We equip rescue vehicles for one regional fire service and need a remotely driven ground robot with an arm and a gripper. It goes into buildings and yards where toxic gas or loose debris keeps the crew out.

1. Volume is 20 a year, in small lots. It is a middle-priced product: cost matters, but a breakdown on site matters more.
2. It lifts 5 kg from the floor, 600 mm ahead of its foremost point and 900 mm beside it.
3. It grips objects up to 180 mm wide, holds a container level while the arm moves, and can turn it over.
4. It passes a clear opening 850 mm wide with the arm in line.
5. It drives at 0.9 m/s on level floors, climbs 15 degree ramps with the arm stowed, and mounts 100 mm kerbs. The arm also works on a 10 degree slope.
6. Running into a higher edge at full speed must not break anything.
7. Mass ready to drive: 89 kg.
8. It works in rain and through puddles 50 mm deep.
9. One charge lasts an hour, half of it spent driving.
10. The operator, out of sight, sees the gripper's work and the ground behind the robot.
11. A stop button on the robot cuts all motion whatever the software does, and losing the radio link also stops it. Without power the arm and its load stay where they are.
12. It must not tip over, whatever the operator commands.
13. The arm carries the service's gas detector: 1 kg, two M5 clearance holes 60 mm apart, 24 V, RS-485.
14. Our own workshop repairs it with hand tools.

---

The hard part is a long arm on a base that passes a doorway. I allow 12 kg for the lower arm with its actuators, 6 kg for the forearm, 12 kg for the wrist and gripper, and 72 kg for the rest. With the load that makes 107 kg, or 1,050 N. This is already above the 89 kg asked for, but I size the drives on it.

**Wheels that carry, tracks that catch**

Tracks alone would scrub at every turn on a smooth floor. Wheels alone ground the hull: on a 100 mm kerb a 550 mm wheelbase pitches 10.5 degrees, and just before the rear wheels arrive the kerb's edge stands 415 × sin 10.5° = 76 mm above the line of the tyres. The hull floor is only 60 mm up. So I use both. Pneumatic tyres of 260 mm carry the robot, and a cleated chain track inside each pair runs 10 mm off the ground. It catches the edge and drives over it. The same chain takes the drive from the rear axle to the front, so each side needs one motor.

A 24 V, 350 W right-angle gearmotor gives 67 rpm, hence 67/60 × π × 0.26 = 0.91 m/s. Its 40 N m a side pushes with 2 × 40/0.13 = 615 N; a 15 degree ramp needs 1,050 × sin 15° = 272 N. The kerb is harder. With half the weight on the front wheels and a grip of 0.8, I get about 54 N m a side against a peak of 62. Geared for 75 rpm, the same motor would peak at 55 and leave no reserve.

Each 20 mm axle of 42CrMo4 has two supports at and inside the hull's wall, and a third bearing in a side bar. If two wheels carry everything, the axle sees 525 N × 78 mm / 785 mm³ = 52 MPa at the bar. Without the bar the lever grows to 197 mm and the stress to 132 MPa, before any drop. The bar's bearings align themselves and float on their screws; they are tightened last, so a welded hull's errors don't bend the axles.

For high edges, a 5 mm aluminium ramp with a roller at its tip stands ahead of each front axle. A rigid ramp would pass the blow to the bar. Mine is clamped in curved slots and slips at about 350 N m through 18 degrees, which absorbs 350 × 0.314 = 110 J. The whole robot at full speed carries ½ × 107 × 0.91² = 44 J. But motors that push on at their peak add up to 2 × 62/0.13 × 0.07 = 67 J while the tip yields by 70 mm, and that leaves nothing over. So the controller must cut the drive at a blow, which the model doesn't have yet.

**A long arm on a short base**

The lower arm is 705 mm long and leans back over the hull. The forearm reaches forward from it, 1,088 mm to the wrist, and the grip point lies 535 mm further on. Stretched level to the front, the wrist and load weigh about 12 × 1.2 + 5 × 1.76 = 23 kg m about the front axle. The chassis holds back about 72 × 0.275 = 20. It tips. Ballast would worsen a mass that is already too high, and outriggers would have to be folded before every move. I let the controller guard a tipping margin of 10 degrees instead. It reads a tilt sensor, absolute angle sensors on turret and arm, and a load pin behind the shoulder actuator, and it refuses moves that break the margin. The price is that the arm can't be stretched out fully to the front, even without a load.

The shoulder's worst case is the arm low and the wrist turned back: 9.81 × (12 × 0.35 + 6 × 0.8 + 12 × 1.0 + 5 × 1.37) = 273 N m. A 13 N m worm motor would need a further 21:1, which on a 17-tooth pinion of module 2 means a wheel over 700 mm across. A 6 kN linear actuator inside the arm does it on a 95 mm horn. Its shortest lever is 59 mm, so it gives 350 N m. The elbow needs 9.81 × (6 × 0.4 + 12 × 1.2 + 5 × 1.62) = 244 N m at most; a 5 kN actuator on top of the arm gives 300 at its shortest lever, 62 mm. Both screws lock themselves, so neither joint needs a brake.

The turret turns on a crossed roller bearing. The arm's moment loads it with 2 × 273/0.124 = 4.4 kN against 50.9 kN static. A self-locking worm motor walks a 17-tooth pinion round a fixed 88-tooth gear and gives 60 N m; a 10 degree slope asks for 273 × sin 10° = 47. The same motor drives the wrist pitch through 68 teeth with 48 N m, where 9.81 × (7 × 0.15 + 5 × 0.535) = 37 is needed. Clutches protect both worms.

The wrist rolls on a hollow spindle, driven by a small planetary motor with a spring brake at 11 N m. Five kilograms held 100 mm off centre need 5. A second planetary motor turns an M12 screw through the spindle. At 1.8 N m the screw pulls about 1.8/(0.00543 × 0.227) = 1.46 kN, and the 72 and 190 mm finger levers leave 277 N at the jaws. Parallelogram fingers keep the jaws parallel up to 200 mm.

**Made twenty at a time**

No mould or press tool pays at this volume. The hull is laser-cut and folded steel, welded and powder coated. The lower arm is a welded aluminium box. The forearm is a 50 × 40 × 2 steel tube, which sees about 148 N m / 4,990 mm³ = 30 MPa where its root plates end. Shafts, hubs and housings are turned, and gears are hobbed. Pivot holes are reamed in line after welding, because welding moves them. The guard round the turret gears has a shape that sheet can't give cheaply, so it is sintered from nylon powder. Motors, actuators, bearings, chain, tyres, drivers and cameras are bought.

**Wires, water and order of work**

Six cables rise through the hollow turret and twist with its half turn. The arm cable runs inside the lower arm and forearm to terminal blocks in the wrist, so one unit can be unplugged. Three deck cables lie outside the edge of the turret deck, clear of the turning turret. The stop button drops a relay that alone feeds the contactor and the spring brakes, so it works whatever the processor does.

The hull has gaskets with metal stops under its decks, and lip seals on the axles. The wrist boxes shed rain but aren't sealed.

Assembly starts with the welded hull. Axles are built into their housings on the bench and screwed in from outside. Then come tracks, side bars and wheels, next battery and electronics, then the turret on its deck plate, the arm, and last the wrist units. The battery comes out through the rear deck, after four deck plugs, twelve deck screws and two of its clamp. That is slow for a swap on site, so I count on charging through the rear socket.

**Against the brief**

1. Twenty a year: met, with no costly tooling to pay off. Price: not costed; the parts have to be quoted before release. Breakdowns on site: not shown to be rare; that takes an endurance run.
2. 5 kg from the floor: to be tested. I estimate 1,050 mm ahead of the turret axis, which is 720 beyond the ramp rollers, and 1,450 beside it, which is 1,067 beyond the tyres.
3. Grip width: met, 200 mm. Turning over: met, with 180 degrees of roll each way. Levelling: met by 90 degrees of pitch each way, except with the elbow folded flat and the lower arm in its top 14 degrees.
4. Opening: met, 765 mm over the tyres.
5. Speed: to be tested. The gearing gives 0.91 m/s on the tyre's full diameter; whether 0.9 is left with the tyre pressed flatter by the load must be measured. Full speed takes 22 degrees of tipping margin; below that the robot is slowed, down to 0.5 m/s at 10 degrees. Ramp: the force is there, stability to be tested. Kerb: to be tested, with 62 N m against 54. Actuators 4 kg heavier would make it 54 × 111/107 = 56 N m. Arm on a slope: met for torque, 47 of 60 N m at the turret; its reach there, which the tipping margin shortens, is to be tested.
6. Running into an edge: to be tested, once the controller cuts the drive at a blow. The ramp touches first above about 170 mm, but one ramp takes the whole blow only above about 210; below that the tyres take the rest, or all of it. A slipped ramp is set back by hand.
7. Mass: missed. The pieces add up to an estimated 102 kg, and the arm's two actuators may turn out some 4 kg heavier than I assume. A lighter hull would hold the arm back less, so I ask the service whether it accepts 106 kg.
8. Puddles: met, with the floor at 60 mm, less what the tyres flatten, and the lowest openings in the hull's sides at 96. Rain: to be tested; no hosing of the wrist.
9. Endurance: 0.5 h × 700 W / 0.8 + 100 Wh for the rest = 540 of 720 Wh. To be tested.
10. Gripper's work: missed at some angles of roll. A wrist camera shows it while the fingers stand above each other; when the hand is rolled so that a finger points towards the camera, that finger hides part of the grip. A second wrist camera, a quarter turn round the roll axis, must see past it. The radio has a port for it, but its bracket has to be worked out, and so have its poles in the arm's terminal blocks, which are nearly full. Ground behind: there is a rear camera, but how close to the robot it sees the ground is to be tested. The wrist camera's view ahead depends on where the arm points, so a fixed camera in the front wall shows it while driving. It sits under the nose of the turret deck, which guards it from the arm.
11. Stop button and holding: met in the circuit and by the self-locking drives and the roll brake. The stop after a lost link is to be tested. The processor starts to brake after 0.3 s of silence and needs 0.91/1.0 = 0.9 s to stop. In case it hangs, a timer on the board, outside the processor, watches the radio's link output. After 1.5 s of silence it cuts the feed behind the stop relay until the operator restarts it by radio; by then a robot with a hung processor has gone 0.91 × 1.5 = 1.4 m. The relay itself stays closed, because only the key on the robot closes it again.
12. Tipping: guarded by the controller, to be tested.
13. Detector: met, on two M5 threads in the arm's side, 60 mm apart, with 24 V and RS-485 in its cable. Protection in flammable gas: missed. The motors and the contactor aren't explosion-protected, so the robot must keep out of such gas. Well below the explosive limit the detector, and a second sensor low on the hull for vapour that lies on the ground, must warn the operator to turn back and then switch the whole robot off, though that strands it; I have to ask whether the detector measures such gas, and to work out the second sensor and a switch at the battery, since the stop relay leaves the control supply on.
14. Repair: met for screwed units; welded frames are replaced whole. New bearings would need a press, but their seats are only 0.01 mm over size, so fitting sleeves, a hammer and a long puller replace it. They must come with the robot, and aren't in its parts list yet.

**Open points**

The model that follows has none of the first four yet.
- Needed before release: the second wrist camera, the gas switch-off, the drive's cut-off at a blow, the tools for fitting bearings, the answer on mass, the quotes.

design.py (build123d, millimetres) builds the pieces and their assembly, and ends with product, the parts list, where each made piece names the folder of its shop programs. Its other words: bodies: what moves as one, the first standing still; joins: how the copies of a body hold; joints: a tree, each at 0 in the pose drawn; loops: pins that close a linkage; couples: gears, screws, belts and cables; rolls: how it runs on the floor; cables: drawn only; order: each copy with the way it comes from, and how far; show: about six seconds of the product at work; along: threaded on before the wire is fixed; yearly: how many are made in a year; spec: the ratings, loads, sizes and flows of such a product; drives: what moves each axis; tools: tool points with their payload. Part 1 of 6:

FILE: design.py
"""Wheel-and-track rescue robot with a five-axis folding arm and a two-finger gripper. The front is at -x, the left side at -y."""
import functools
import math

from build123d import *


# ---- Threads (ISO 261), clearance holes (ISO 273) and fits
PITCH = {3: 0.5, 4: 0.7, 5: 0.8, 6: 1, 8: 1.25, 10: 1.5, 12: 1.75, 16: 2}
CLEAR = {3: 3.4, 4: 4.5, 5: 5.5, 6: 6.6, 8: 9, 10: 11}
SINK = 2.24  # countersunk head over its thread diameter, ISO 10642
PLAY = 0.04  # running and slip fits, off the shaft
SEAT_FIT, SMALL_SEAT_FIT = 0.01, 0.006  # a shaft's over size in a bearing (k5): from 12, and under 12
LEAD_IN = 0.5
EDGE_BREAK = 0.3  # on the cut edges of large plates that a hand meets; it is milled but not drawn
THICK_BEND = 1.5  # inside radius of thick aluminium plate, in thicknesses
EDGE_THREAD, JAW_THREAD, DEEP_THREAD = 8, 10, 12  # depths of blind threads
PANEL_HOLE = 16.2  # M16 fittings and glands
LEAD_HOLE = 8  # grommets for single leads
BEARING_6204, BEARING_6004 = (20, 47, 14), (20, 42, 12)  # bore, outside, width
BEARING_6005, BEARING_6201, BEARING_608 = (25, 47, 12), (12, 32, 10), (8, 22, 7)
SHAFT_SEAL = (28, 40, 7)  # DIN 3760
O_RING, O_RING_GAP = (92, 2), 1.5  # inside diameter and cord; depth of its seat
WELD_NUT_FLATS, WELD_NUT_H, WELD_NUT_HOLE = 14, 6.5, 10.5  # DIN 929 M8; its pilot collar enters the hole
CLINCH = {3: (4.2, 6.3, 1.5), 5: (6.4, 8.7, 2)}  # self-clinching nuts: hole, diameter, height
KEY_6, KEY_4 = (6, 3.5, 2.8), (4, 2.5, 1.8)  # DIN 6885: width, depth in the shaft, depth in the hub
CIRCLIP = {12: (11.5, 1), 20: (19, 1.2), 25: (23.9, 1.2), 47: (49.5, 1.75)}  # DIN 471 and 472: groove diameter, ring thickness
CIRCLIP_SHAPE = {12: (1.8, 3.3, 1.7, 3.3), 20: (2.6, 4, 2, 3.6), 25: (3, 4.4, 2, 4.2), 47: (4.4, 6.4, 2.5, 7.3)}  # ring's width, lug, plier hole, gap
CIRCLIP_PLAY = 0.1
BACKLASH = 0.12


def polar(radius, angle):
    return radius * math.cos(math.radians(angle)), radius * math.sin(math.radians(angle))


def bolt_circle(diameter, count, start=0):
    return [polar(diameter / 2, start + 360 * k / count) for k in range(count)]


def grid(xs, ys):
    return [(x, y) for x in xs for y in ys]


def around(centre, points):
    return [(centre[0] + x, centre[1] + y) for x, y in points]


# ---- Hull
HULL_Y, HULL_SIDE_T, BELLY_T = 118, 2.5, 2
HULL_IN = HULL_Y - HULL_SIDE_T
FRONT_X, STEP_X, REAR_X = -440, -100, 385
FLOOR_Z = 60
BELLY_KNEES = [(REAR_X, 135), (325, FLOOR_Z), (-320, FLOOR_Z), (FRONT_X, 270)]
REAR_RIM_Z, REAR_RIM_T, REAR_RIM_W = 286, 4, 20
FRONT_RIM_Z, FRONT_RIM_T, FRONT_RIM_W = 320, 6, 22
REAR_WALL_Z, FRONT_WALL_Z = REAR_RIM_Z - REAR_RIM_T, FRONT_RIM_Z - FRONT_RIM_T
GASKET_T, GASKET_GAP, GASKET_STOP, DECK_T = 2.4, 1.6, 12.2, 2  # the gaskets are foam; a washer in each of their holes sets the gap
BONDED_SEAL = (5.7, 10, 1)  # under the heads of the deck's screws, which come out for the battery
DECK_Z = REAR_RIM_Z + GASKET_GAP + DECK_T
DECK_SCREWS = grid((-90, 26, 142, 258, 374), (-109, 109)) + grid((-90, 374), (0,))
DECK_PLUGS = [(258, -68), (310, -30), (335, 72), (296, -84)]  # actuators, arm sensors, rear camera, arm motors
TURRET_DECK_T, TURRET_DECK_X, TURRET_DECK_Y = 8, -466, 128
TURRET_DECK_Z = FRONT_RIM_Z + GASKET_GAP + TURRET_DECK_T
TURRET_DECK_SCREWS = grid((-429, -323, -217, -111), (-108, 108))
DECK_CLIPS = grid((-150, -330), (-122,))  # they hold the trunk outside the deck's edge, and so outside the sweep of the gear guard
DECK_TIES = [(176, -86, 301, 12, 0), (70, -97, 301, 2, 0), (25, -102, 305, 7, 8), (-55, -122, 325, 17, 16), (-200, -139, 339.6, 0, 0)]  # x, y, z, turn and rise of the bundle
TRUNK, TRUNK_D = [(8, -3.4, -3.4), (9, 4.4, -0.5), (7, -2.6, 4.6)], 17  # the cables in it: diameter, place across and up
PEG_AT, PEG_D, PEG_WALL, PEG_L = (-410, 275), 20, 2, 72
REAR_FITTINGS = {"lamp": (-95, 262), "charger": (-62, 232), "stop": (-22, 205), "key": (62, 200), "aerial": (95, 262), "gland": (22, 232)}  # y, z
FRONT_PLUGS = [(-65, 283), (-25, 299), (40, 299)]  # y, z; the trunk's plugs lie under the nose of the turret deck, which guards them from the arm
FRONT_CAMERA, FRONT_CAMERA_L = (85, 295), 26  # y, z; its length behind the wall's face
SHELF_Z, SHELF_T, SHELF_L, SHELF_W, SHELF_DROP = 277, 3, 100, 100, 31
SHELF_SCREWS = grid((-35, 35), (255,))
CAMERA_X, CAMERA_L, CAMERA_W, CAMERA_H = 443, 60, 96, 56
CAMERA_SCREWS = grid((CAMERA_X,), (-30, 30))
HOOD_T, HOOD_L, HOOD_DROP = 1, 72, 10
LAMP_X, LAMP_L, LAMP_W, LAMP_H = 474, 20, 130, 22
LAMP_SCREWS = grid((LAMP_X + 5,), (-40, 40))

# ---- Battery and electronics
BATTERY_X, BATTERY_L, BATTERY_W, BATTERY_H = -20, 85, 190, 155
BATTERY_TRAY_T, BATTERY_TRAY_H, BATTERY_BAR_T, BATTERY_BAR_W = 1.5, 14, 3, 20
BATTERY_Z = FLOOR_Z + BELLY_T + BATTERY_TRAY_T
BATTERY_BOLTS = grid((BATTERY_X - 53, BATTERY_X + 53), (0,))
BATTERY_PAD_T, BATTERY_PAD_GAP, PILLAR_D = 5, 3.5, 12
PILLAR_H = BATTERY_TRAY_T + BATTERY_H + BATTERY_PAD_GAP
PILLAR_TOP = FLOOR_Z + BELLY_T + PILLAR_H
TRAY_X, TRAY_L, TRAY_W, TRAY_T, TRAY_Z = 200, 272, 190, 3, 222
TRAY_SCREWS = grid((100, 300), (-87, 87))
TAB_L, TAB_W, TAB_T = 24, 36, 5
BOARD_AT, BOARD_L, BOARD_W, BOARD_T, BOARD_R, BOARD_LIFT = (132, -32), 120, 90, 1.6, 3, 8
BOARD_HOLES = grid((-55, 55), (-40, 40))
BOARD_PLUGS = {"J1": (-42, 37), "J2": (-28, 37), "J3": (5, -37), "J4": (28, 37), "J5": (-53, -16), "J6": (-53, 8), "J7": (53, -20), "J8": (53, -5), "J9": (-12, 37), "J10": (53, 9), "J11": (43, -37), "J13": (30, -37)}
EAR_W, EAR_T = 8, 3
MODULES = {  # x, y, length, width, height; each has a screw in an ear at both ends
    "Travel driver": (262, -44, 90, 66, 24),
    "Actuator driver": (110, 52, 66, 52, 20),
    "Contactor": (295, 22, 50, 40, 44),
    "Converter": (198, 58, 60, 44, 22),
    "Radio": (288, 62, 64, 30, 20),
    "Fuse holder": (230, 10, 40, 24, 26),
    "Fuse block": (173, 24, 40, 18, 22)}
TERMINAL_POLES, TERMINAL_PITCH = 24, 3.5  # the hull's 46 circuits take two blocks; the pitch case has 22 and the long box 17
TERMINAL, TILT_CASE = (TERMINAL_POLES * TERMINAL_PITCH + 6, 26, 22), (48, 24, 18)  # length, width, height
HULL_TERMINALS, TILT_SENSOR, PITCH_TERMINAL, WRIST_TERMINAL = grid((-155, -285), (228,)), (-150, 175), (-155, 53), (-108, -5)  # signals, then power
TERMINAL_PAD_W, TERMINAL_PAD_T = 16, 4
TERMINAL_SCREWS, TILT_SCREWS = [grid((-(length + EAR_W) / 2, (length + EAR_W) / 2), (0,)) for length in (TERMINAL[0], TILT_CASE[0])]

# ---- Running gear. Sizes called "out" run from the middle of the hull along the axles.
AXLE_X, TYRE_D, TYRE_W = 275, 260, 85
AXLE_Z = TYRE_D / 2
AXLE_D, AXLE_IN, AXLE_SHOULDER, AXLE_OUT, AXLE_COLLAR = 20, 76, 344, 371, (25, 4)
AXLE_SEAT, AXLE_KEY_L, AXLE_KEYS = 3.5, 28, (98, 175, 320)
HOUSING_L, HOUSING_D, HOUSING_FLANGE = 42, 58, (98, 8)
HOUSING_BOLT_CIRCLE = 80
HOUSING_BOLTS = bolt_circle(HOUSING_BOLT_CIRCLE, 4, 45)
HOUSING_SPIGOT, HOUSING_SEATS, AXLE_FLOAT = 55, grid((-AXLE_X, AXLE_X), (AXLE_Z,)), 0.2
HOUSING_SEAT = HOUSING_SPIGOT + 0.2  # in the hull's side: the spigot bears on it long before a screw touches its hole
FRONT_HOUSING_IN, REAR_HOUSING_IN = AXLE_IN - 5, HULL_IN - 3  # where their spigots end
CROSS_TUBE_D, CROSS_TUBE_WALL = 60, 1.5
AXLE_BEARING = 136  # the second support is a bearing on the inner end of a front axle, and the gearbox of a rear one
SLEEVE_IN, SLEEVE_L = AXLE_BEARING + BEARING_6204[2], 10  # the seal's sleeve, on the plain axle between bearing and keyway
SLEEVE_O_RING, SLEEVE_GROOVE = (20, 1.5), (22.4, 2.1)  # inside diameter and cord; diameter and width of its seat
SPROCKET_HUB_IN = SLEEVE_IN + SLEEVE_L
TRACK_OUT, TRACK_W = 165, 45
CHAIN_PITCH, CHAIN_ROLLER, CHAIN_H, CHAIN_INNER, CHAIN_PLATE, CHAIN_LINKS = 12.7, 8.51, 11.8, 7.75, 1.6, 140  # ISO 606 08B
CLEAT_EVERY, CLEAT_L, CLEAT_H = 3, 11, 9
SPROCKET_TEETH, SPROCKET_T, SPROCKET_BORE, SPROCKET_TIP = 52, 6, 32, 4
SPROCKET_R = CHAIN_PITCH / 2 / math.sin(math.pi / SPROCKET_TEETH)
SPROCKET_BOLTS = bolt_circle(52, 4, 45)
HUB_D, HUB_FLANGE_T, SPROCKET_FLANGE_D, SPROCKET_HUB_OUT = 34, 6, 68, 190
SPACER_D, SPACER_WALL, WHEEL_HUB_IN = 25, 2, 296
WHEEL_OUT, WHEEL_HUB_OUT, WHEEL_FLANGE_D, WHEEL_FLANGE_T, WHEEL_PILOT = 340, 346, 80, 12, 30
WHEEL_BOLTS = bolt_circle(64, 4, 45)
RIM_D, RIM_BEAD, RIM_W, RIM_T = 134, 102, 55, 2
TREAD_BLOCKS = 36
TRACK_TOP_Z, TRACK_BEND_X, TRACK_BEND_R = 291, 115, 50
GUIDE_L, GUIDE_W, GUIDE_T, GUIDE_RIB = 276, 20, 10, (6, 1.5)  # the rib runs between the chain's inner plates
GUIDE_SCREWS = (-100, 0, 100)
GUIDE_SEAT, GUIDE_FLOOR = 10, 4.5  # counterbores; the strip wears by 2.75 before the chain meets a screw
RAIL_L, RAIL_H, RAIL_WALL = 260, 40, 2  # backs the lower run
BRIDGE_Z = TRACK_TOP_Z - CHAIN_H / 2 - GUIDE_T
BRIDGE_T, BRIDGE_BEND, BRIDGE_IN, BRIDGE_OUT, BRIDGE_FOOT_Z = 2.5, 8, 148, 204, 124
BRIDGE_DROP, BRIDGE_LIFT = 10, 30  # this travel takes up 28.7 of chain; a pair of links, which can then come out, is 25.4
BOX_L, BOX_H, BOX_Z, BOX_OUT, BOX_T = 292, 128, 145, 203, 1.5
JACK_X, JACK_OUT, BRIDGE_SCREW_Z = 65, 183, 165
STAY_X, STAY_D, STAY_WALL = 60, 16, 2.5
RAMP_T, BAR_IN, BAR_T, BAR_W, BAR_EYE, BAR_HOLE = 5, 239, 8, 30, 45, 32
STAY_L = BAR_IN - WELD_NUT_H - HULL_Y
# Self-aligning flange bearings KFL004 carry the axles at the side bar. Each floats 2 each way on its M6 screws, which are tightened last
BAR_BOLT_CIRCLE, UNIT_FLANGE, UNIT_BOSS, UNIT_HOLE = 71, (90, 55, 8), (50, 18), 10  # length, width, thickness; diameter, height
UNIT_RING, UNIT_RING_LIFT, UNIT_WASHER = (28, 21), 4, (6.4, 17, 3)  # the inner ring's diameter and width; DIN 7349 M6
UNIT_BOLTS, BAR_BOLT_ANGLES = bolt_circle(BAR_BOLT_CIRCLE, 2), (60, 120, 240, 300)
BAR_BOLTS = [polar(BAR_BOLT_CIRCLE / 2, angle) for angle in BAR_BOLT_ANGLES]
SIDE_BAR_BOLTS = [bolt for x in (-AXLE_X, AXLE_X) for bolt in around((x, 0), UNIT_BOLTS + BAR_BOLTS)]  # one bar serves both sides
BAR_BEARING = BAR_IN + BAR_T + UNIT_RING_LIFT
AXLE_SPACER_L, WHEEL_SPACER_L = BAR_BEARING - SPROCKET_HUB_OUT, WHEEL_HUB_IN - BAR_BEARING - UNIT_RING[1]
RAMP_ANGLE, RAMP_R, RAMP_TIP, RAMP_TIP_R, RAMP_FLANGE, RAMP_FLANGE_L = 149, 62, (305, -34), 22, 34, 262
RAMP_SLIP = 18  # degrees that a blow can turn a ramp up in its slots
ROLLER_D, ROLLER_W, ROLLER_PIN_D = 52, 24.5, 10
DRIVE_BOX, DRIVE_MOTOR_D, DRIVE_MOTOR_L, DRIVE_OFFSET, DRIVE_SLEEVE = (100, 100, 80), 76, 185, 40, 35
TIE_T, TIE_BAR, TIE_WEB, TIE_THREAD, TIE_SHIM = 15, 16, 14, 22, 1
TIE_L, TIE_SPAN = 2 * (HULL_IN - DRIVE_BOX[2]) - TIE_SHIM, 2 * HOUSING_BOLTS[0][1]

# ---- Turret
TURRET_X = -215
SLEW_BORE, SLEW_D, SLEW_H, SLEW_RACE = 80, 165, 22, 124
SLEW_BOLT_CIRCLE = 148
SLEW_OUTER, SLEW_INNER, RING_BOLTS = bolt_circle(SLEW_BOLT_CIRCLE, 10, 18), bolt_circle(97, 10, 18), bolt_circle(SLEW_BOLT_CIRCLE, 10)
SLEW_LIFT, RING_BORE, RING_COUNTERBORE = 4, 130, (9.5, 5.5)
RING_SKIRT = (170, 4)  # centres the ring gear on the slewing ring
SLEW_Z = TURRET_DECK_Z + SLEW_LIFT
MODULE, PINION_TEETH, RING_TEETH, PITCH_TEETH, GEAR_W = 2, 17, 88, 68, 12
PINION_HUB_D, PINION_HUB_L, PINION_W, PINION_GAP = 26, 7.5, 13, 0.5
TURRET_PINION_ANGLE = 162
TURRET_PINION = polar(MODULE * (RING_TEETH + PINION_TEETH) / 2, TURRET_PINION_ANGLE)
TURRET_HUB_D, TURRET_HUB_H, TURRET_HUB_BORE, TURRET_HUB_PILOT = 114, 15, 72, 4
HUB_DOWEL, HUB_DOWELS, DOWEL_PLAY = (5, 20), bolt_circle(97, 2), 0.02
TABLE_D, TABLE_T, TABLE_LUG, CABLE_HOLE = 204, 6, 68, 32
TABLE_Z = SLEW_Z + SLEW_H + TURRET_HUB_H + TABLE_T
TABLE_CLIP, CHEEK_CLIP = (-48, -56), (-6, -28)  # screws of the cable clips on the turntable and the right cheek
GUARD_H, GUARD_T, GUARD_GAP, GUARD_SCREWS = 20, 2, 2, bolt_circle(196, 4, TURRET_PINION_ANGLE + 45)
STOP_PIN, STOP_SWING = SLEW_INNER[2], 93
STOP_D, STOP_L, STOP_SLOT = 14, 10, 15.5
TURRET_CABLES = [(-11, 0, 5), (-4, 8, 6), (-4, -8, 7), (8, 6, 6), (7, -6, 8), (0, 0, 4)]  # x, y, diameter
RING_POT, RING_POT_LIFT, RING_POT_ROTOR = (42, 91, 14), 4, (52, 21)  # hollow-shaft potentiometer under the deck: bore, diameter, height; its rotor's diameter and height
RING_POT_EAR, RING_POT_ANGLES, RING_POT_R, RING_POT_SET = (12, 5), (225, 315), 53, 21.5  # width and thickness of its ears; depth of its set screw
RING_POT_SCREWS = [polar(RING_POT_R, angle) for angle in RING_POT_ANGLES]
QUILL_BORE, QUILL_FLANGE_T, QUILL_L, QUILL_SCREWS = 37, 4, 76, bolt_circle(58, 2)  # the tube that turns it
WORM_BOX, WORM_H, WORM_CAN_D, WORM_CAN_L, WORM_OFFSET, WORM_SHAFT, WORM_SHAFT_L = 64, 36, 35, 85, 14, 12, 22
WORM_SCREWS, WORM_SEAT = grid((-22, 22), (-22, 22)), (10, 2)  # through holes, spot-faced on both sides
WORM_SPIGOT = (40, 2)  # on both faces
SHOULDER_Z = 468
FORK_GAP, PEDESTAL_T, PEDESTAL_FOOT = 40, 6, 36
HORN_R, HORN_ANGLE = 95, 143
HORN = polar(HORN_R, HORN_ANGLE)
PIVOT_D, BUSH_D, BUSH_L, BUSH_FLANGE, BOSS_D = 20, 23, 21.5, (30, 1.5), 36  # ISO 3547 flanged bush
SHOULDER_BOSS_L, ELBOW_BOSS_L, COLLAR_PLAY = 80, 51, 0.5

# ---- Lower arm: x along it from the shoulder, y up from the line of its pivots
ARM_ANGLE, ARM_L = 23, 705
ARM_W, ARM_T, ARM_LOW, ARM_HIGH, ARM_END = 94, 5, -32, 112, 605
ARM_IN = ARM_W - 2 * ARM_T
ARM_CHEEK = [(180, ARM_HIGH, 12), (167, 240, 8), (30, 240, 10), (-5, 153, 30)]
ARM_FLOOR_X, ARM_ROOF_X = 130, 70
FLOOR_CLIP = (165, -16)  # x, z; under the floor, for the load pin's lead
ARM_SLOT_X, ARM_SLOT_W, ROD_NOTCH = 235, 44, (62, 26)  # the elbow actuator sinks into the arm as the elbow opens
ARM_TIE_HOLES = [(50, 227), (146, 227)]
ARM_CLIPS = [(24, 128), (252, 90)]
BULKHEAD_T, FORK_T, FORK_IN, FORK_END, BULKHEAD_HOLE = 8, 8, 55, 740, (28, 24)
FORK_BOSS_D, FORK_BOSS_T = 46, 3
SHOULDER_REAR, ELBOW_REAR = (498, 2), (38, 165)
REAR_PIN_D, ROD_PIN_D, REAR_EYE_W, ROD_EYE_W = 16, 12, 28, 20
COLLAR_D, COLLAR_FLANGE = 22, (30, 2)
ROD_D, ACTUATOR_TUBE_D = 18, 38
SHOULDER_CLOSED, SHOULDER_STROKE, ELBOW_CLOSED, ELBOW_STROKE = 423, 150, 602, 330  # pin to pin; the end switches open before the arm meets anything
DETECTOR_AT, DETECTOR_D, DETECTOR_H, DETECTOR_ENTRY = (361, 21), 84, 62, 37
DETECTOR_EARS = [(-30, -40), (30, -40)]
LOAD_PIN_HEAD, LOAD_PIN_FLATS = (36, 18), 32  # the shoulder actuator's rear pin measures its force; diameter and height of the head on the right side
KEEPER_T, KEEPER_W, KEEPER_PRONG, KEEPER_SCREW = 5, 14, 7, around(DETECTOR_AT, DETECTOR_EARS)[1]

# ---- Forearm: x along it from the elbow, y out to the tube, z to the right
ELBOW_ANGLE = 104
TUBE_Y, TUBE_H, TUBE_WALL, TUBE_R, HEEL_X = 283, 50, 2, 4, -35
ROOT_T, ROOT_LAP, ROOT_END = 3, 20, 343
ROOT_THROAT = [(ROOT_END, 228, 4), (192, 224, 190), (76, 130, 150), (34, -4, 30)]
ROD_PIN = (84, 240)
TUBE_HOLE_X, TUBE_HOLE_D, DRAIN_X, DRAIN_D = 20, 20, -25, 6
FLANGE_T, FLANGE_L, FLANGE_W, FLANGE_HOLE = 6, 96, 60, 24
FLANGE_BOLTS = grid((-37, 37), (-20, 20))

# ---- Pitch unit, about the pitch axis, in the directions of the forearm
PITCH_AT = (1045, 304)
CASE_FOOT, CASE_TOP, CASE_HALF, CASE_IN, CASE_T, FOOT_T = -232, 108, 82, 30, 6, 10
TUBE_END = PITCH_AT[0] + CASE_FOOT - FLANGE_T
PITCH_PLATE_T, PITCH_COVER_T, PITCH_COVER_END = 4, 1, -42
PLATE_LIP, CASE_BEND = 1.5, THICK_BEND * CASE_T
PLATE_WINDOW = [(-208, -70, 5), (-102, -70, 5), (-102, -38, 5), (-116, -38, 5), (-116, 18, 10), (-208, 18, 10)]  # under the cover; it opens on the terminal block
WALL_X, WALL_Y = CASE_TOP - CASE_T / 2, CASE_HALF - CASE_T / 2
WALL_SCREWS = grid((-200, -130, -60, 10, 80), (-WALL_Y, WALL_Y))  # hold the plate on the edges of the case
CAP_SCREWS = grid((WALL_X,), (-45, 45))
FOOT_SCREWS = grid((CASE_FOOT + FOOT_T / 2,), (-40, 40))
PLATE_DOWEL, PLATE_DOWELS = (3, 12), [(45, -WALL_Y), (-165, WALL_Y)]
CASE_PLUGS = [(-178, -20), (84, 12)]  # x, z; screws close these holes in the upper wall, by which the welding fixture holds the case
PITCH_COVER_SCREWS = [(-108, -30), (-55, -30), (-190, 30)]
PITCH_PINION = (-MODULE * (PITCH_TEETH + PINION_TEETH) / 2, 0)
PITCH_GLAND_Y, SENSOR_HOLE = 52, (-48, 44)
PITCH_HOUSING_D, PITCH_HOUSING_T, PITCH_SPIGOT_D, PITCH_SPIGOT_L, PITCH_LIP = 72, 9, 50, 5, (35, 1.5)
PITCH_SHIM = (30, 42, 0.5)  # DIN 988; picked to leave the shaft 0.1 of end play
PITCH_HOUSING_BOLTS, SENSOR_SCREWS = bolt_circle(61, 4, 45), bolt_circle(61, 2, 90)
PITCH_NEAR, PITCH_FAR = -CASE_IN - PITCH_PLATE_T, CASE_IN + CASE_T  # outer faces that carry the bearing housings
PITCH_GEAR_Z, PITCH_GEAR_L, PITCH_GEAR_NOSE = PITCH_NEAR + PITCH_SPIGOT_L, 31, 2.5
PITCH_SPACER_L = PITCH_FAR - PITCH_SPIGOT_L - PITCH_GEAR_Z - PITCH_GEAR_L
PITCH_GEAR_HOLE, PITCH_GEAR_HOLES = 25, bolt_circle(86, 8)  # lighten it
PITCH_FLANGE_D, PITCH_FLANGE_T, PITCH_KEY_L = 68, 6, 25
PITCH_BOLTS = bolt_circle(50, 6, 30)
MAGNET, MAGNET_CUP = (6, 3), (12, 5)  # diameter, height

# ---- Long wrist box: x forward from the pitch axis; y and z about the roll axis
PITCH_ANGLE = 53
WRIST_REAR, WRIST_FRONT, WRIST_H, WRIST_W, WRIST_FACE, ROLL_Y = -168, 222, 110, 140, -51, 15
SHELL_T, SPINE_T, FRONT_T, SHELL_LIP = 1.5, 6, 10, 16
WRIST_IN = WRIST_H / 2 - SHELL_T
SHELL_SIDE_SCREWS, SPINE_EDGE_SCREWS, SHELL_REAR_SCREWS = (-42, -14, 14, 42), (-140, -60, 41, 84, 127, 170), (-38, 38)
LID_SCREWS, FRONT_SCREWS = (-140, 25, 190), (-26, 0, 26)
WRIST_GLAND = (-135, 25)
BRACKET_X, BRACKET_W, BRACKET_T, BRACKET_FOOT, BRACKET_TOP = 188, 40, 3, 18, 50  # holds the camera outside the circle that the gripper's base sweeps
BRACKET_SCREWS = grid((BRACKET_X - 12, BRACKET_X + 12), (28,))
WRIST_CAMERA_Z, WRIST_CAMERA_SCREWS, WRIST_CAMERA_HOLE = 160, grid((-12.5, 12.5), (0,)), (133, 43)  # the lead comes out beyond the circle that the pitch case's corners sweep
ROLL_HOUSING_D, ROLL_HOUSING_L, ROLL_FLANGE_D, ROLL_FLANGE_T, ROLL_SPACER_L = 56, 56, 82, 6, 16
ROLL_BOLTS = bolt_circle(69, 4)
ROLL_BEARINGS = (WRIST_FRONT - FRONT_T - BEARING_6005[2], WRIST_FRONT - FRONT_T - 2 * BEARING_6005[2] - ROLL_SPACER_L)
ROLL_MODULE, ROLL_TEETH, ROLL_PINION_TEETH, ROLL_GEAR_W, ROLL_GEAR_L, ROLL_KEY_L = 1.5, 54, 18, 10, 18, 14
ROLL_GEAR_X = ROLL_BEARINGS[1] - ROLL_GEAR_L
ROLL_PINION_ANGLE = -33
ROLL_PINION = polar(ROLL_MODULE * (ROLL_TEETH + ROLL_PINION_TEETH) / 2, ROLL_PINION_ANGLE)
ROLL_PINION_HUB, ROLL_PINION_W = (20, 10.5), 11
ROLL_POSTS, ROLL_POST_D, ROLL_POST_L, ROLL_PLATE_T = [(-52, -42), (-52, 42), (52, 42)], 15, 67, 6
POST_SPIGOT, POST_SEAT, POST_THREAD = (8, 2), 2.5, 14  # diameter and length; depths of its seat and its thread
PINION_NECK, PINION_SEAT, SENSOR_NUT_SEAT = 12, BEARING_608[2] + 0.5, (24, 3)  # the roll pinion's shaft runs on to a bearing in the front plate
ROLL_PLATE_X = WRIST_FRONT - FRONT_T - ROLL_POST_L - ROLL_PLATE_T
ROLL_SENSOR_ANGLE, SENSOR_BUSH, SENSOR_SHAFT, SENSOR_FLAT = 18, (10, 8), (6, 24), 2.5
ROLL_SENSOR = polar(math.hypot(*ROLL_PINION), ROLL_SENSOR_ANGLE)
SENSOR_PINION_HUB, SENSOR_PINION_W, SENSOR_PINION_Z = (16, 7), 8, SENSOR_BUSH[1] + PINION_GAP
SPINDLE_BORE, SPINDLE_REAR, SPINDLE_FLANGE_D, SPINDLE_FLANGE_T = 16, ROLL_GEAR_X - 4, 64, 12
PLANET_D, PLANET_L, PLANET_BOSS, PLANET_SHAFT, PLANET_SHAFT_L = 36, 110, (22, 2.5), 8, 20
ROLL_MOTOR_L = PLANET_L + 25  # with its brake
ROLL_PINION_Z = ROLL_GEAR_X - PINION_GAP - ROLL_PINION_HUB[1] - ROLL_PLATE_X  # from the gearmotor's face
PLANET_BOLT_CIRCLE, CROSS_PIN_D, CROSS_PIN_AT = 28, 3, 10
CROSS_PINS = {"Pinion pin": 20, "Drive pin": 12}  # lengths
PLANET_SCREWS, ROLL_MOTOR_HOLES = bolt_circle(PLANET_BOLT_CIRCLE, 4, 45), around(ROLL_PINION, bolt_circle(PLANET_BOLT_CIRCLE, 4, 45 + ROLL_PINION_ANGLE))
ADAPTER_D, ADAPTER_L, ADAPTER_FLOOR = 55, 12, 4
ADAPTER_PILOT = (61, 3)  # the rim on the roll gear that centres the adapter
ADAPTER_X = ROLL_GEAR_X - ADAPTER_L
ADAPTER_BOLTS = bolt_circle(46, 4, 45)

# ---- Gripper, about the roll axis
BASE_X, BASE_T, BASE_HOLE, BASE_WIDE, BASE_NARROW = 238, 6, 26, (72, 62), (34, 138)
BASE_BOLTS = bolt_circle(50, 4, 45)
THRUST_X, THRUST_RECESS = BASE_X + 2 - BEARING_6201[2], 2.1
CHEEK_IN, CHEEK_T, CHEEK_END, CHEEK_SCREWS = 25, 8, 297, (-106, -62, 62, 106)
CHEEK_HOLES = grid((-CHEEK_IN - CHEEK_T / 2, CHEEK_IN + CHEEK_T / 2), CHEEK_SCREWS)
FINGER_PIVOT, FINGER_T, FINGER_IN, FINGER_PIN_D, FINGER_HUB = (278, 94), 4, 20, 10, (17, 14)
FINGER_L, FINGER_ANGLE, FINGER_EDGES, FINGER_CRANK, FINGER_TIES = 190, -10, (-18, 12), 72, grid((70, 110), (-3,))
CRANK_END, KNUCKLE = polar(FINGER_CRANK, -90 - FINGER_ANGLE), polar(FINGER_L, FINGER_ANGLE)
GUIDE_OFFSET, GUIDE_LINK_W, GUIDE_EYE, GUIDE_TIE = (-16, 28), 14, 22, (140, 0)  # finger and guide link are a parallelogram, which keeps the jaws parallel
CHEEK_PINS = [(x, side * y) for x, y in around(FINGER_PIVOT, [(0, 0), GUIDE_OFFSET]) for side in (-1, 1)]
TIP_L, TIP_FACE, JAW_L, JAW_H, JAW_W, PAD_T = 100, -19, 60, 10, 30, 4  # jaws and pads
JAW_X, JAW_SPAN = TIP_L - JAW_L / 2, 36
JAW_SCREWS = grid((JAW_X - JAW_SPAN / 2, JAW_X + JAW_SPAN / 2), (TIP_FACE + JAW_H / 2,))
JAW_OPENING = 200
LINK_L, LINK_T, LINK_W, LINK_PIN_D, NUT_PIN_Y = 30, 4, 17, 8, 18
LINK_RISE = FINGER_PIVOT[1] - FINGER_CRANK - NUT_PIN_Y
NUT_X = FINGER_PIVOT[0] + math.sqrt(LINK_L**2 - LINK_RISE**2)
NUT_L, NUT_H, NUT_W = 20, 52, 30
LINK_IN, NUT_PIN_GROOVE = NUT_W / 2 + 0.3, NUT_W / 2 + LINK_T + 0.6
SCREW_D, SCREW_LEAD, SCREW_SHANK, SCREW_REAR, SCREW_THREAD, SCREW_END = 12, PITCH[12], 15, ADAPTER_X + 4, 254, 341
SCREW_SOCKET = PLANET_SHAFT + 0.2  # its play takes up the 0.06 that the pilots of the grip motor leave
DRIVE_SLOT = (CROSS_PIN_D + 1, 8.5)  # width and depth, across the socket's mouth
STOP_WASHER = (5.3, 15, 2)  # DIN 7349 M5, on the end of the screw; it stops the nut just past full opening


# ================================================================ Sketches and features that many pieces share
UP = (Align.CENTER, Align.CENTER, Align.MIN)
DOWN = (Align.CENTER, Align.CENTER, Align.MAX)
ON_AXIS, FLIP = [(0, 0)], Rot(180, 0, 0)


def outline(*corners):
    """A polygon through (x, y) or (x, y, radius)."""
    with BuildSketch() as shape:
        with BuildLine():
            Polyline(*[corner[:2] for corner in corners], close=True)
        make_face()
        for x, y, radius in (corner for corner in corners if len(corner) == 3):
            fillet(shape.vertices().sort_by_distance((x, y, 0))[0], radius)
    return shape.sketch


def half_section(*corners):
    """The profile of a round piece along z, through (radius, z) or (radius, z, chamfer)."""
    points = []
    for before, corner, after in zip(corners[-1:] + corners[:-1], corners, corners[1:] + corners[:1]):
        here = Vector(corner[:2])
        points += [here + (Vector(other[:2]) - here).normalized() * corner[2] for other in (before, after)] if len(corner) == 3 else [here]
    return Plane.XZ * outline(*[(point.X, point.Y) for point in points])


def sleeve_section(bore, diameter, length, edge=LEAD_IN):
    return half_section((bore / 2, 0, edge), (diameter / 2, 0, edge), (diameter / 2, length, edge), (bore / 2, length, edge))


def folded(path, thickness, radius):
    """The section of a bent sheet. The path runs along its outside, and turns left at each bend."""
    points = [Vector(point) for point in path]
    lefts = [(b - a).normalized().rotate(Axis.Z, 90) for a, b in zip(points, points[1:])]
    inner = [point + (a + b) * (thickness / (1 + a.dot(b))) for point, a, b in zip(points, lefts[:1] + lefts, lefts + lefts[-1:])]
    faces = [[(p.X, p.Y, r) if 0 < k < len(path) - 1 else (p.X, p.Y) for k, p in enumerate(side)] for side, r in ((points, radius + thickness), (inner, radius))]
    return outline(*faces[0], *faces[1][::-1])


def pan(length, width, thickness, heights, radius=None):
    """A sheet on z = 0 with flanges folded up at +x, +y, -x and -y (height 0: none). Without a radius, the bends have one thickness inside."""
    radius = radius or thickness
    bend, slit = radius + thickness, thickness + 0.2
    with BuildPart() as sheet:
        low, high = [tuple(way * (size / 2 - bend * bool(heights[k])) for size, k in zip((length, width), ks)) for way, ks in ((-1, (2, 3)), (1, (0, 1)))]
        extrude(outline(low, (high[0], low[1]), high, (low[0], high[1])), thickness, dir=(0, 0, 1))
        for k, height in enumerate(heights):
            if height:
                reach, half = (length / 2, width / 2) if k % 2 == 0 else (width / 2, length / 2)
                left, right = bool(heights[(k + 1) % 4]), bool(heights[k - 1])
                end = Plane(origin=(*polar(half - bend * left, 90 * k + 90), 0), x_dir=(*polar(1, 90 * k), 0), z_dir=(*polar(1, 90 * k - 90), 0))
                extrude(end * folded([(reach - bend - 1, 0), (reach, 0), (reach, height)], thickness, radius), 2 * half - bend * (left + right), dir=end.z_dir)
                wall = outline((reach - thickness, bend + thickness), (reach, bend + thickness), (reach, height), (reach - thickness, height))
                extrude(end.offset((slit - bend) * left) * wall, 2 * half - slit * (left + right), dir=end.z_dir)  # closes the corners
    return sheet.part


def gear_outline(module, teeth):
    """Involute teeth of 20 degrees, the first on +x."""
    pressure = math.radians(20)
    pitch = module * teeth / 2
    base, tip, root = pitch * math.cos(pressure), pitch + module, pitch - 1.25 * module

    def flank(radius, side, turn):
        roll = math.acos(min(base / radius, 1))
        half = (math.pi * module / 2 - BACKLASH) / (2 * pitch) + math.tan(pressure) - pressure - math.tan(roll) + roll
        return polar(radius, turn + side * math.degrees(half))

    start = max(base, root)
    with BuildSketch() as gear:
        edges = []
        for turn in (360 * k / teeth for k in range(teeth)):
            edges += [Edge.make_three_point_arc(*[flank(radius, side, turn) for radius in (start, (start + tip) / 2, tip)]) for side in (-1, 1)]
            edges.append(Edge.make_three_point_arc(flank(tip, -1, turn), polar(tip, turn), flank(tip, 1, turn)))
            edges.append(Edge.make_three_point_arc(flank(root, 1, turn), polar(root, turn + 180 / teeth), flank(root, -1, turn + 360 / teeth)))
            if base > root:
                edges += [Edge.make_line(flank(root, side, turn), flank(base, side, turn)) for side in (-1, 1)]
        add(Face(Wire(edges)))
    return gear.sketch


def facing(point, way):
    """A place at the point with its z axis along the way."""
    return Plane(origin=point, z_dir=way).location


def holes(diameter, places):
    with Locations(*places):
        Hole(diameter / 2)


def wall_holes(diameter, places, depth):
    """Holes that reach no further than the depth to either side of each place."""
    with Locations(*places):
        Cylinder(diameter / 2, 2 * depth, mode=Mode.SUBTRACT)


def sunk_holes(size, places, depth):
    """The heads end at the places."""
    with Locations(*places):
        add(revolve(half_section((0, 0), (SINK * size / 2, 0), (CLEAR[size] / 2, (CLEAR[size] - SINK * size) / 2), (CLEAR[size] / 2, -depth), (0, -depth)), Axis.Z, mode=Mode.PRIVATE), mode=Mode.SUBTRACT)


def blind_holes(diameter, places, depth):
    """They end in the drill's point."""
    with Locations(*places):
        add(revolve(half_section((0, 0), (diameter / 2, 0), (diameter / 2, -depth), (0, -depth - 0.18 * diameter)), Axis.Z, mode=Mode.PRIVATE), mode=Mode.SUBTRACT)


def tapped_holes(size, places, depth):
    """Blind threads; the drill goes three pitches deeper."""
    core, floor = (size - PITCH[size]) / 2, depth + 3 * PITCH[size]
    hole = revolve(half_section((0, 0), (size / 2, 0), (size / 2, -depth), (core, -depth), (core, -floor), (0, -floor - 0.6 * core)), Axis.Z, mode=Mode.PRIVATE)
    with Locations(*places):
        add(hole, mode=Mode.SUBTRACT)


def hub_keyway(bore, key):
    """Broached right through, toward +x."""
    Box(bore / 2 + key[2], key[0], 4 * AXLE_OUT, align=(Align.MIN, Align.CENTER, Align.CENTER), mode=Mode.SUBTRACT)


def shaft_keyway(diameter, key, length, z):
    with BuildSketch(Plane.YZ.offset(diameter / 2 - key[1])) as slot:
        with Locations((0, z)):
            SlotOverall(length, key[0], rotation=90)
    extrude(slot.sketch, key[0], mode=Mode.SUBTRACT)


def circlip_groove(size, z, way=1):
    """Corners of the groove for a ring whose loaded face lies at z, in the order of the way along z."""
    floor, width = CIRCLIP[size][0] / 2, (CIRCLIP[size][1] + CIRCLIP_PLAY) * way
    return [(size / 2, z), (floor, z), (floor, z + width), (size / 2, z + width)]


def threaded_end(size, shoulder, seat, end):
    """Corners of a seat for the washer, a relief and a thread, which follow a shoulder."""
    pitch, start = PITCH[size], shoulder + seat
    root = size / 2 - 0.75 * pitch
    return [(size / 2, shoulder), (size / 2, start), (root, start), (root, start + 1.5 * pitch), (size / 2, start + 2.25 * pitch), (size / 2, end, 0.75 * pitch), (0, end)]


def make_tube(diameter, wall, length):
    with BuildPart() as tube:
        Cylinder(diameter / 2, length, align=UP)
        Hole(diameter / 2 - wall)
    return tube.part


def make_strip(length, width, thickness, hole=0, places=(), corner=0):
    """A flat rectangle about the origin, with holes of one size."""
    with BuildPart() as strip:
        with BuildSketch():
            RectangleRounded(length, width, corner) if corner else Rectangle(length, width)
        extrude(amount=thickness)
        if hole:
            holes(hole, places)
    return strip.part


# ================================================================ Hull
def make_hull_side():
    with BuildPart() as side:
        with BuildSketch():
            add(outline((REAR_X, REAR_WALL_Z), (STEP_X, REAR_WALL_Z), (STEP_X, FRONT_WALL_Z), (FRONT_X, FRONT_WALL_Z), *[(*knee, 2 * BELLY_T) for knee in BELLY_KNEES[::-1]]))
        extrude(amount=HULL_SIDE_T)
        holes(HOUSING_SEAT, HOUSING_SEATS)
        holes(WELD_NUT_HOLE, around(HOUSING_SEATS[0], HOUSING_BOLTS))
        holes(CLEAR[8], around(HOUSING_SEATS[1], HOUSING_BOLTS))
    return side.part


def make_lifting_peg():
    return make_tube(PEG_D, PEG_WALL, PEG_L)


def make_cross_tube():
    """Joins the hull's sides behind the front axle housings, and carries the moments of the overhung wheels."""
    return make_tube(CROSS_TUBE_D, CROSS_TUBE_WALL, 2 * HULL_IN)


def make_terminal_pad():
    return make_strip(TERMINAL[0] + 2 * EAR_W + 4, TERMINAL_PAD_W, TERMINAL_PAD_T, 3, TERMINAL_SCREWS, 1)


def make_sensor_pad():
    return make_strip(TILT_CASE[0] + 2 * EAR_W + 4, TILT_CASE[1], TERMINAL_PAD_T, 3, TILT_SCREWS, 1)


def make_belly():
    """Front wall, floor and rear wall, folded from one sheet."""
    with BuildPart() as belly:
        extrude(Plane.XZ * folded([(FRONT_X, FRONT_WALL_Z), *BELLY_KNEES[::-1], (REAR_X, REAR_WALL_Z)], BELLY_T, BELLY_T), HULL_IN, both=True)
        wall_holes(PANEL_HOLE, [facing((REAR_X, y, z), (1, 0, 0)) for y, z in REAR_FITTINGS.values()], 2 * BELLY_T)
        wall_holes(CLEAR[5], [facing((REAR_X, y, z), (1, 0, 0)) for y, z in SHELF_SCREWS], 2 * BELLY_T)
        wall_holes(PANEL_HOLE, [facing((FRONT_X, y, z), (1, 0, 0)) for y, z in [*FRONT_PLUGS, FRONT_CAMERA]], 2 * BELLY_T)
    return belly.part


def make_step_wall():
    return make_strip(2 * HULL_IN, FRONT_WALL_Z - REAR_WALL_Z, HULL_SIDE_T)


def make_frame(start, end, width, thickness, hole, places):
    with BuildPart() as frame:
        with BuildSketch():
            with Locations(((start + end) / 2, 0)):
                RectangleRounded(end - start, 2 * HULL_Y, 1)
                RectangleRounded(end - start - 2 * width, 2 * (HULL_Y - width), 5, mode=Mode.SUBTRACT)
        extrude(amount=thickness)
        holes(hole, places)
    return frame.part


def make_rear_rim():
    return make_frame(STEP_X, REAR_X, REAR_RIM_W, REAR_RIM_T, 5, DECK_SCREWS)


def make_front_rim():
    return make_frame(FRONT_X, STEP_X, FRONT_RIM_W, FRONT_RIM_T, 6, TURRET_DECK_SCREWS)


def make_deck_gasket():
    return make_frame(STEP_X, REAR_X, REAR_RIM_W, GASKET_T, GASKET_STOP, DECK_SCREWS)


def make_turret_gasket():
    return make_frame(FRONT_X, STEP_X, FRONT_RIM_W, GASKET_T, GASKET_STOP, TURRET_DECK_SCREWS)


def make_tray_tab():
    return make_strip(TAB_L, TAB_W, TAB_T, 5, [(0, HULL_IN - TAB_W / 2 - TRAY_SCREWS[1][1])], 1)


def make_deck_cover():
    with BuildPart() as cover:
        extrude(outline(*[(x, y, 3) for x, y in ((STEP_X + 1, -HULL_Y), (REAR_X, -HULL_Y), (REAR_X, HULL_Y), (STEP_X + 1, HULL_Y))]), DECK_T)
        holes(CLEAR[5], DECK_SCREWS)
        holes(PANEL_HOLE, DECK_PLUGS)
    return cover.part


def make_turret_deck():
    pin_r = math.hypot(*STOP_PIN)
    with BuildPart() as deck:
        with BuildSketch():
            add(outline(*[(x, y, 6) for x, y in ((TURRET_DECK_X, -TURRET_DECK_Y), (STEP_X, -TURRET_DECK_Y), (STEP_X, TURRET_DECK_Y), (TURRET_DECK_X, TURRET_DECK_Y))]))
            SlotArc(CenterArc((TURRET_X, 0), pin_r, 90 - STOP_SWING, 2 * STOP_SWING, mode=Mode.PRIVATE), STOP_SLOT, mode=Mode.SUBTRACT)  # its ends stop the turret
        extrude(amount=TURRET_DECK_T)
        holes(CLEAR[6], TURRET_DECK_SCREWS)
        holes(5, around((TURRET_X, 0), SLEW_OUTER) + DECK_CLIPS)
        holes(4, around((TURRET_X, 0), RING_POT_SCREWS))
        holes(RING_POT[0] + 4, [(TURRET_X, 0)])
    return deck.part


def make_side_box():
    """Its outer face lies on z = 0; the flanges are welded to the hull. It lies outside the sealed hull, is primed inside, and drains at its corners."""
    with BuildPart() as box:
        add(pan(BOX_L, BOX_H, BOX_T, [BOX_OUT - HULL_Y] * 4))
        holes(STAY_D + 0.3, grid((-STAY_X, STAY_X), (AXLE_Z - BOX_Z,)))
        wall_holes(WELD_NUT_HOLE, [facing((x, BOX_H / 2, BOX_OUT - JACK_OUT), (0, 1, 0)) for x in (-JACK_X, JACK_X)], 2 * BOX_T)
        wall_holes(WELD_NUT_HOLE, [facing((x, BRIDGE_SCREW_Z - BOX_Z, BOX_OUT - JACK_OUT), (1, 0, 0)) for x in (-BOX_L / 2, BOX_L / 2)], 2 * BOX_T)
        wall_holes(CLINCH[5][0], [facing((x, -BOX_H / 2, BOX_OUT - TRACK_OUT), (0, 1, 0)) for x in GUIDE_SCREWS], 2 * BOX_T)
    return box.part


def make_battery_tray():
    room = 2 * BATTERY_TRAY_T + 4
    return pan(BATTERY_L + room, BATTERY_W + room, BATTERY_TRAY_T, [BATTERY_TRAY_H] * 4)


def make_battery_bar():
    span = BATTERY_BOLTS[1][0] - BATTERY_BOLTS[0][0]
    return make_strip(span + BATTERY_BAR_W, BATTERY_BAR_W, BATTERY_BAR_T, CLEAR[6], grid((-span / 2, span / 2), (0,)), 5)


def make_battery_pillar():
    with BuildPart() as pillar:
        Cylinder(PILLAR_D / 2, PILLAR_H, align=UP)
        tapped_holes(6, [(0, 0, PILLAR_H)], DEEP_THREAD)
    return pillar.part

def make_battery_pad():
    return make_strip(BATTERY_L - 10, BATTERY_BAR_W, BATTERY_PAD_T, corner=2)


def module_screws(name):
    x, y, length = MODULES[name][:3]
    return grid((x - (length + EAR_W) / 2, x + (length + EAR_W) / 2), (y,))


def make_electronics_tray():
    with BuildPart() as tray:
        with BuildSketch():
            with Locations((TRAY_X, 0)):
                RectangleRounded(TRAY_L, TRAY_W, 6)
        extrude(amount=TRAY_T)
        holes(CLEAR[5], TRAY_SCREWS)
        holes(3, around(BOARD_AT, BOARD_HOLES) + [screw for name in MODULES for screw in module_screws(name)])
    return tray.part


def make_controller_board():
    return make_strip(BOARD_L, BOARD_W, BOARD_T, 3.2, BOARD_HOLES, BOARD_R)


def make_lamp_shelf():
    with BuildPart() as shelf:
        extrude(Plane.XZ * folded([(REAR_X + SHELF_L, SHELF_Z), (REAR_X, SHELF_Z), (REAR_X, SHELF_Z - SHELF_DROP)], SHELF_T, SHELF_T), SHELF_W / 2, both=True)
        wall_holes(CLEAR[5], [facing((REAR_X, y, z), (1, 0, 0)) for y, z in SHELF_SCREWS], 2 * SHELF_T)
        holes(CLEAR[4], [(x, y, SHELF_Z) for x, y in CAMERA_SCREWS + LAMP_SCREWS])
    return shelf.part


def make_camera_hood():
    half = CAMERA_W / 2 + 4
    with BuildPart() as hood:
        extrude(Plane.YZ * folded([(half, -HOOD_DROP), (half, HOOD_T), (-half, HOOD_T), (-half, -HOOD_DROP)], HOOD_T, HOOD_T), HOOD_L / 2, both=True)
        holes(CLEAR[4], around((-CAMERA_X, 0), CAMERA_SCREWS))
    return hood.part


# ================================================================ Running gear; on round pieces z is the distance out
def make_axle(inner_end, keys):
    """The corners of the inner end lead up to the collar behind the outer bearing."""
    r, slip = (AXLE_D + SEAT_FIT) / 2, (AXLE_D - PLAY) / 2
    with BuildPart() as axle:
        revolve(half_section((0, AXLE_IN), *inner_end, (AXLE_COLLAR[0] / 2, inner_end[-1][1]), (AXLE_COLLAR[0] / 2, AXLE_BEARING), (r, AXLE_BEARING),
                             (r, SLEEVE_IN - 1), (slip, SLEEVE_IN), (slip, AXLE_SHOULDER, 1), *threaded_end(16, AXLE_SHOULDER, AXLE_SEAT, AXLE_OUT)), Axis.Z)
        for z in keys:
            shaft_keyway(AXLE_D, KEY_6, AXLE_KEY_L, z)
    return axle.part


def make_front_axle():
    r = (AXLE_D + SEAT_FIT) / 2
    return make_axle([(r, AXLE_IN, 1), (r, AXLE_IN + BEARING_6204[2])], AXLE_KEYS[1:])


def make_rear_axle():
    r = (AXLE_D - PLAY) / 2
    return make_axle([(r, AXLE_IN, 1), (r, AXLE_BEARING - AXLE_COLLAR[1])], AXLE_KEYS)


def make_axle_housing(start, circlip):
    """Its spigot sits in the hull's side, and the O-ring is stretched round a step at the rim of its flange."""
    seat, seal, floor, spigot = BEARING_6204[1] / 2, SHAFT_SEAL[1] / 2, SLEEVE_IN + AXLE_FLOAT, (HOUSING_SPIGOT - PLAY) / 2
    flange, back, ring, step, end = HOUSING_FLANGE[0] / 2, HULL_Y + HOUSING_FLANGE[1], O_RING[0] / 2, HULL_Y + O_RING_GAP, HULL_Y + HOUSING_L
    with BuildPart() as housing:
        revolve(half_section((seat, start, LEAD_IN), (spigot, start, 1), (spigot, HULL_Y), (ring, HULL_Y), (ring, step), (flange, step), (flange, back, LEAD_IN), (HOUSING_D / 2, back),
                             (HOUSING_D / 2, end, 1), (seal, end, LEAD_IN), (seal, floor), (seat, floor), *circlip_groove(47, circlip, -1)), Axis.Z)
        wall_holes(CLEAR[8], [(x, y, HULL_Y) for x, y in HOUSING_BOLTS], HOUSING_FLANGE[1])
    return housing.part


def make_front_housing():
    return make_axle_housing(FRONT_HOUSING_IN, AXLE_IN)


def make_rear_housing():
    return make_axle_housing(REAR_HOUSING_IN, AXLE_BEARING)


def make_motor_tie():
    """Two of these stand between the travel gearboxes and take their long screws. They do for the rear wheels what the cross tube does for the front ones."""
    with BuildPart() as tie:
        with BuildSketch() as shape:
            Rectangle(TIE_WEB, TIE_SPAN)
            with GridLocations(0, TIE_SPAN, 1, 2):
                RectangleRounded(TIE_L, TIE_BAR, 1)
            fillet(shape.vertices().filter_by(lambda corner: abs(corner.X) < TIE_WEB), 5)
        extrude(amount=TIE_T)
        tapped_holes(8, [facing((way * TIE_L / 2, y, TIE_T / 2), (way, 0, 0)) for way, y in grid((-1, 1), (-TIE_SPAN / 2, TIE_SPAN / 2))], TIE_THREAD)
    return tie.part


def make_tie_shim():
    """Cut in thicknesses from 0.3 to 2, and picked to fill the gap that the welded hull leaves."""
    return make_strip(TIE_SPAN + 24, 20, TIE_SHIM, CLEAR[8], grid((-TIE_SPAN / 2, TIE_SPAN / 2), (0,)), 3)


def make_sprocket():
    seat, tip, step = CHAIN_ROLLER / 2 + 0.2, SPROCKET_R + SPROCKET_TIP, 360 / SPROCKET_TEETH
    land = step / 8
    edges = []
    for turn in (step * k for k in range(SPROCKET_TEETH)):  # the first roller seat lies on +x
        before, floor, after = around(polar(SPROCKET_R, turn), [polar(seat, turn + 180 + lean) for lean in (70, 0, -70)])
        rise, fall = polar(tip, turn + step / 2 - land / 2), polar(tip, turn - step / 2 + land / 2)
        edges += [Edge.make_line(fall, before), Edge.make_three_point_arc(before, floor, after), Edge.make_line(after, rise), Edge.make_line(rise, polar(tip, turn + step / 2 + land / 2))]
    with BuildPart() as sprocket:
        with BuildSketch():
            add(Face(Wire(edges)))
        extrude(amount=SPROCKET_T)
        Hole(SPROCKET_BORE / 2)
        holes(6, SPROCKET_BOLTS)
    return sprocket.part


def make_seal_sleeve(stock=0):
    """The hard, unbroken track of the axle's seal, with stock to grind. The O-ring in its inner end seals it on the axle."""
    bore, r, seat, width, edge = AXLE_D / 2 - stock, SHAFT_SEAL[0] / 2 + stock, SLEEVE_GROOVE[0] / 2, SLEEVE_GROOVE[1], LEAD_IN + stock
    with BuildPart() as sleeve:
        revolve(half_section((seat, 0, 0.3), (r, 0, edge), (r, SLEEVE_L, edge), (bore, SLEEVE_L, edge), (bore, width), (seat, width)), Axis.Z)
    return sleeve.part


def make_sprocket_hub():
    bore, pilot, flange = AXLE_D / 2, SPROCKET_BORE / 2 - 0.1, SPROCKET_FLANGE_D / 2
    face = TRACK_OUT + SPROCKET_T / 2
    with BuildPart() as hub:
        revolve(half_section((bore, SPROCKET_HUB_IN, LEAD_IN), (pilot, SPROCKET_HUB_IN, LEAD_IN), (pilot, face), (flange, face, LEAD_IN), (flange, face + HUB_FLANGE_T, LEAD_IN),
                             (HUB_D / 2, face + HUB_FLANGE_T), (HUB_D / 2, SPROCKET_HUB_OUT, 1), (bore, SPROCKET_HUB_OUT, LEAD_IN)), Axis.Z)
        hub_keyway(AXLE_D, KEY_6)
        holes(CLEAR[6], [(x, y, face) for x, y in SPROCKET_BOLTS])
    return hub.part
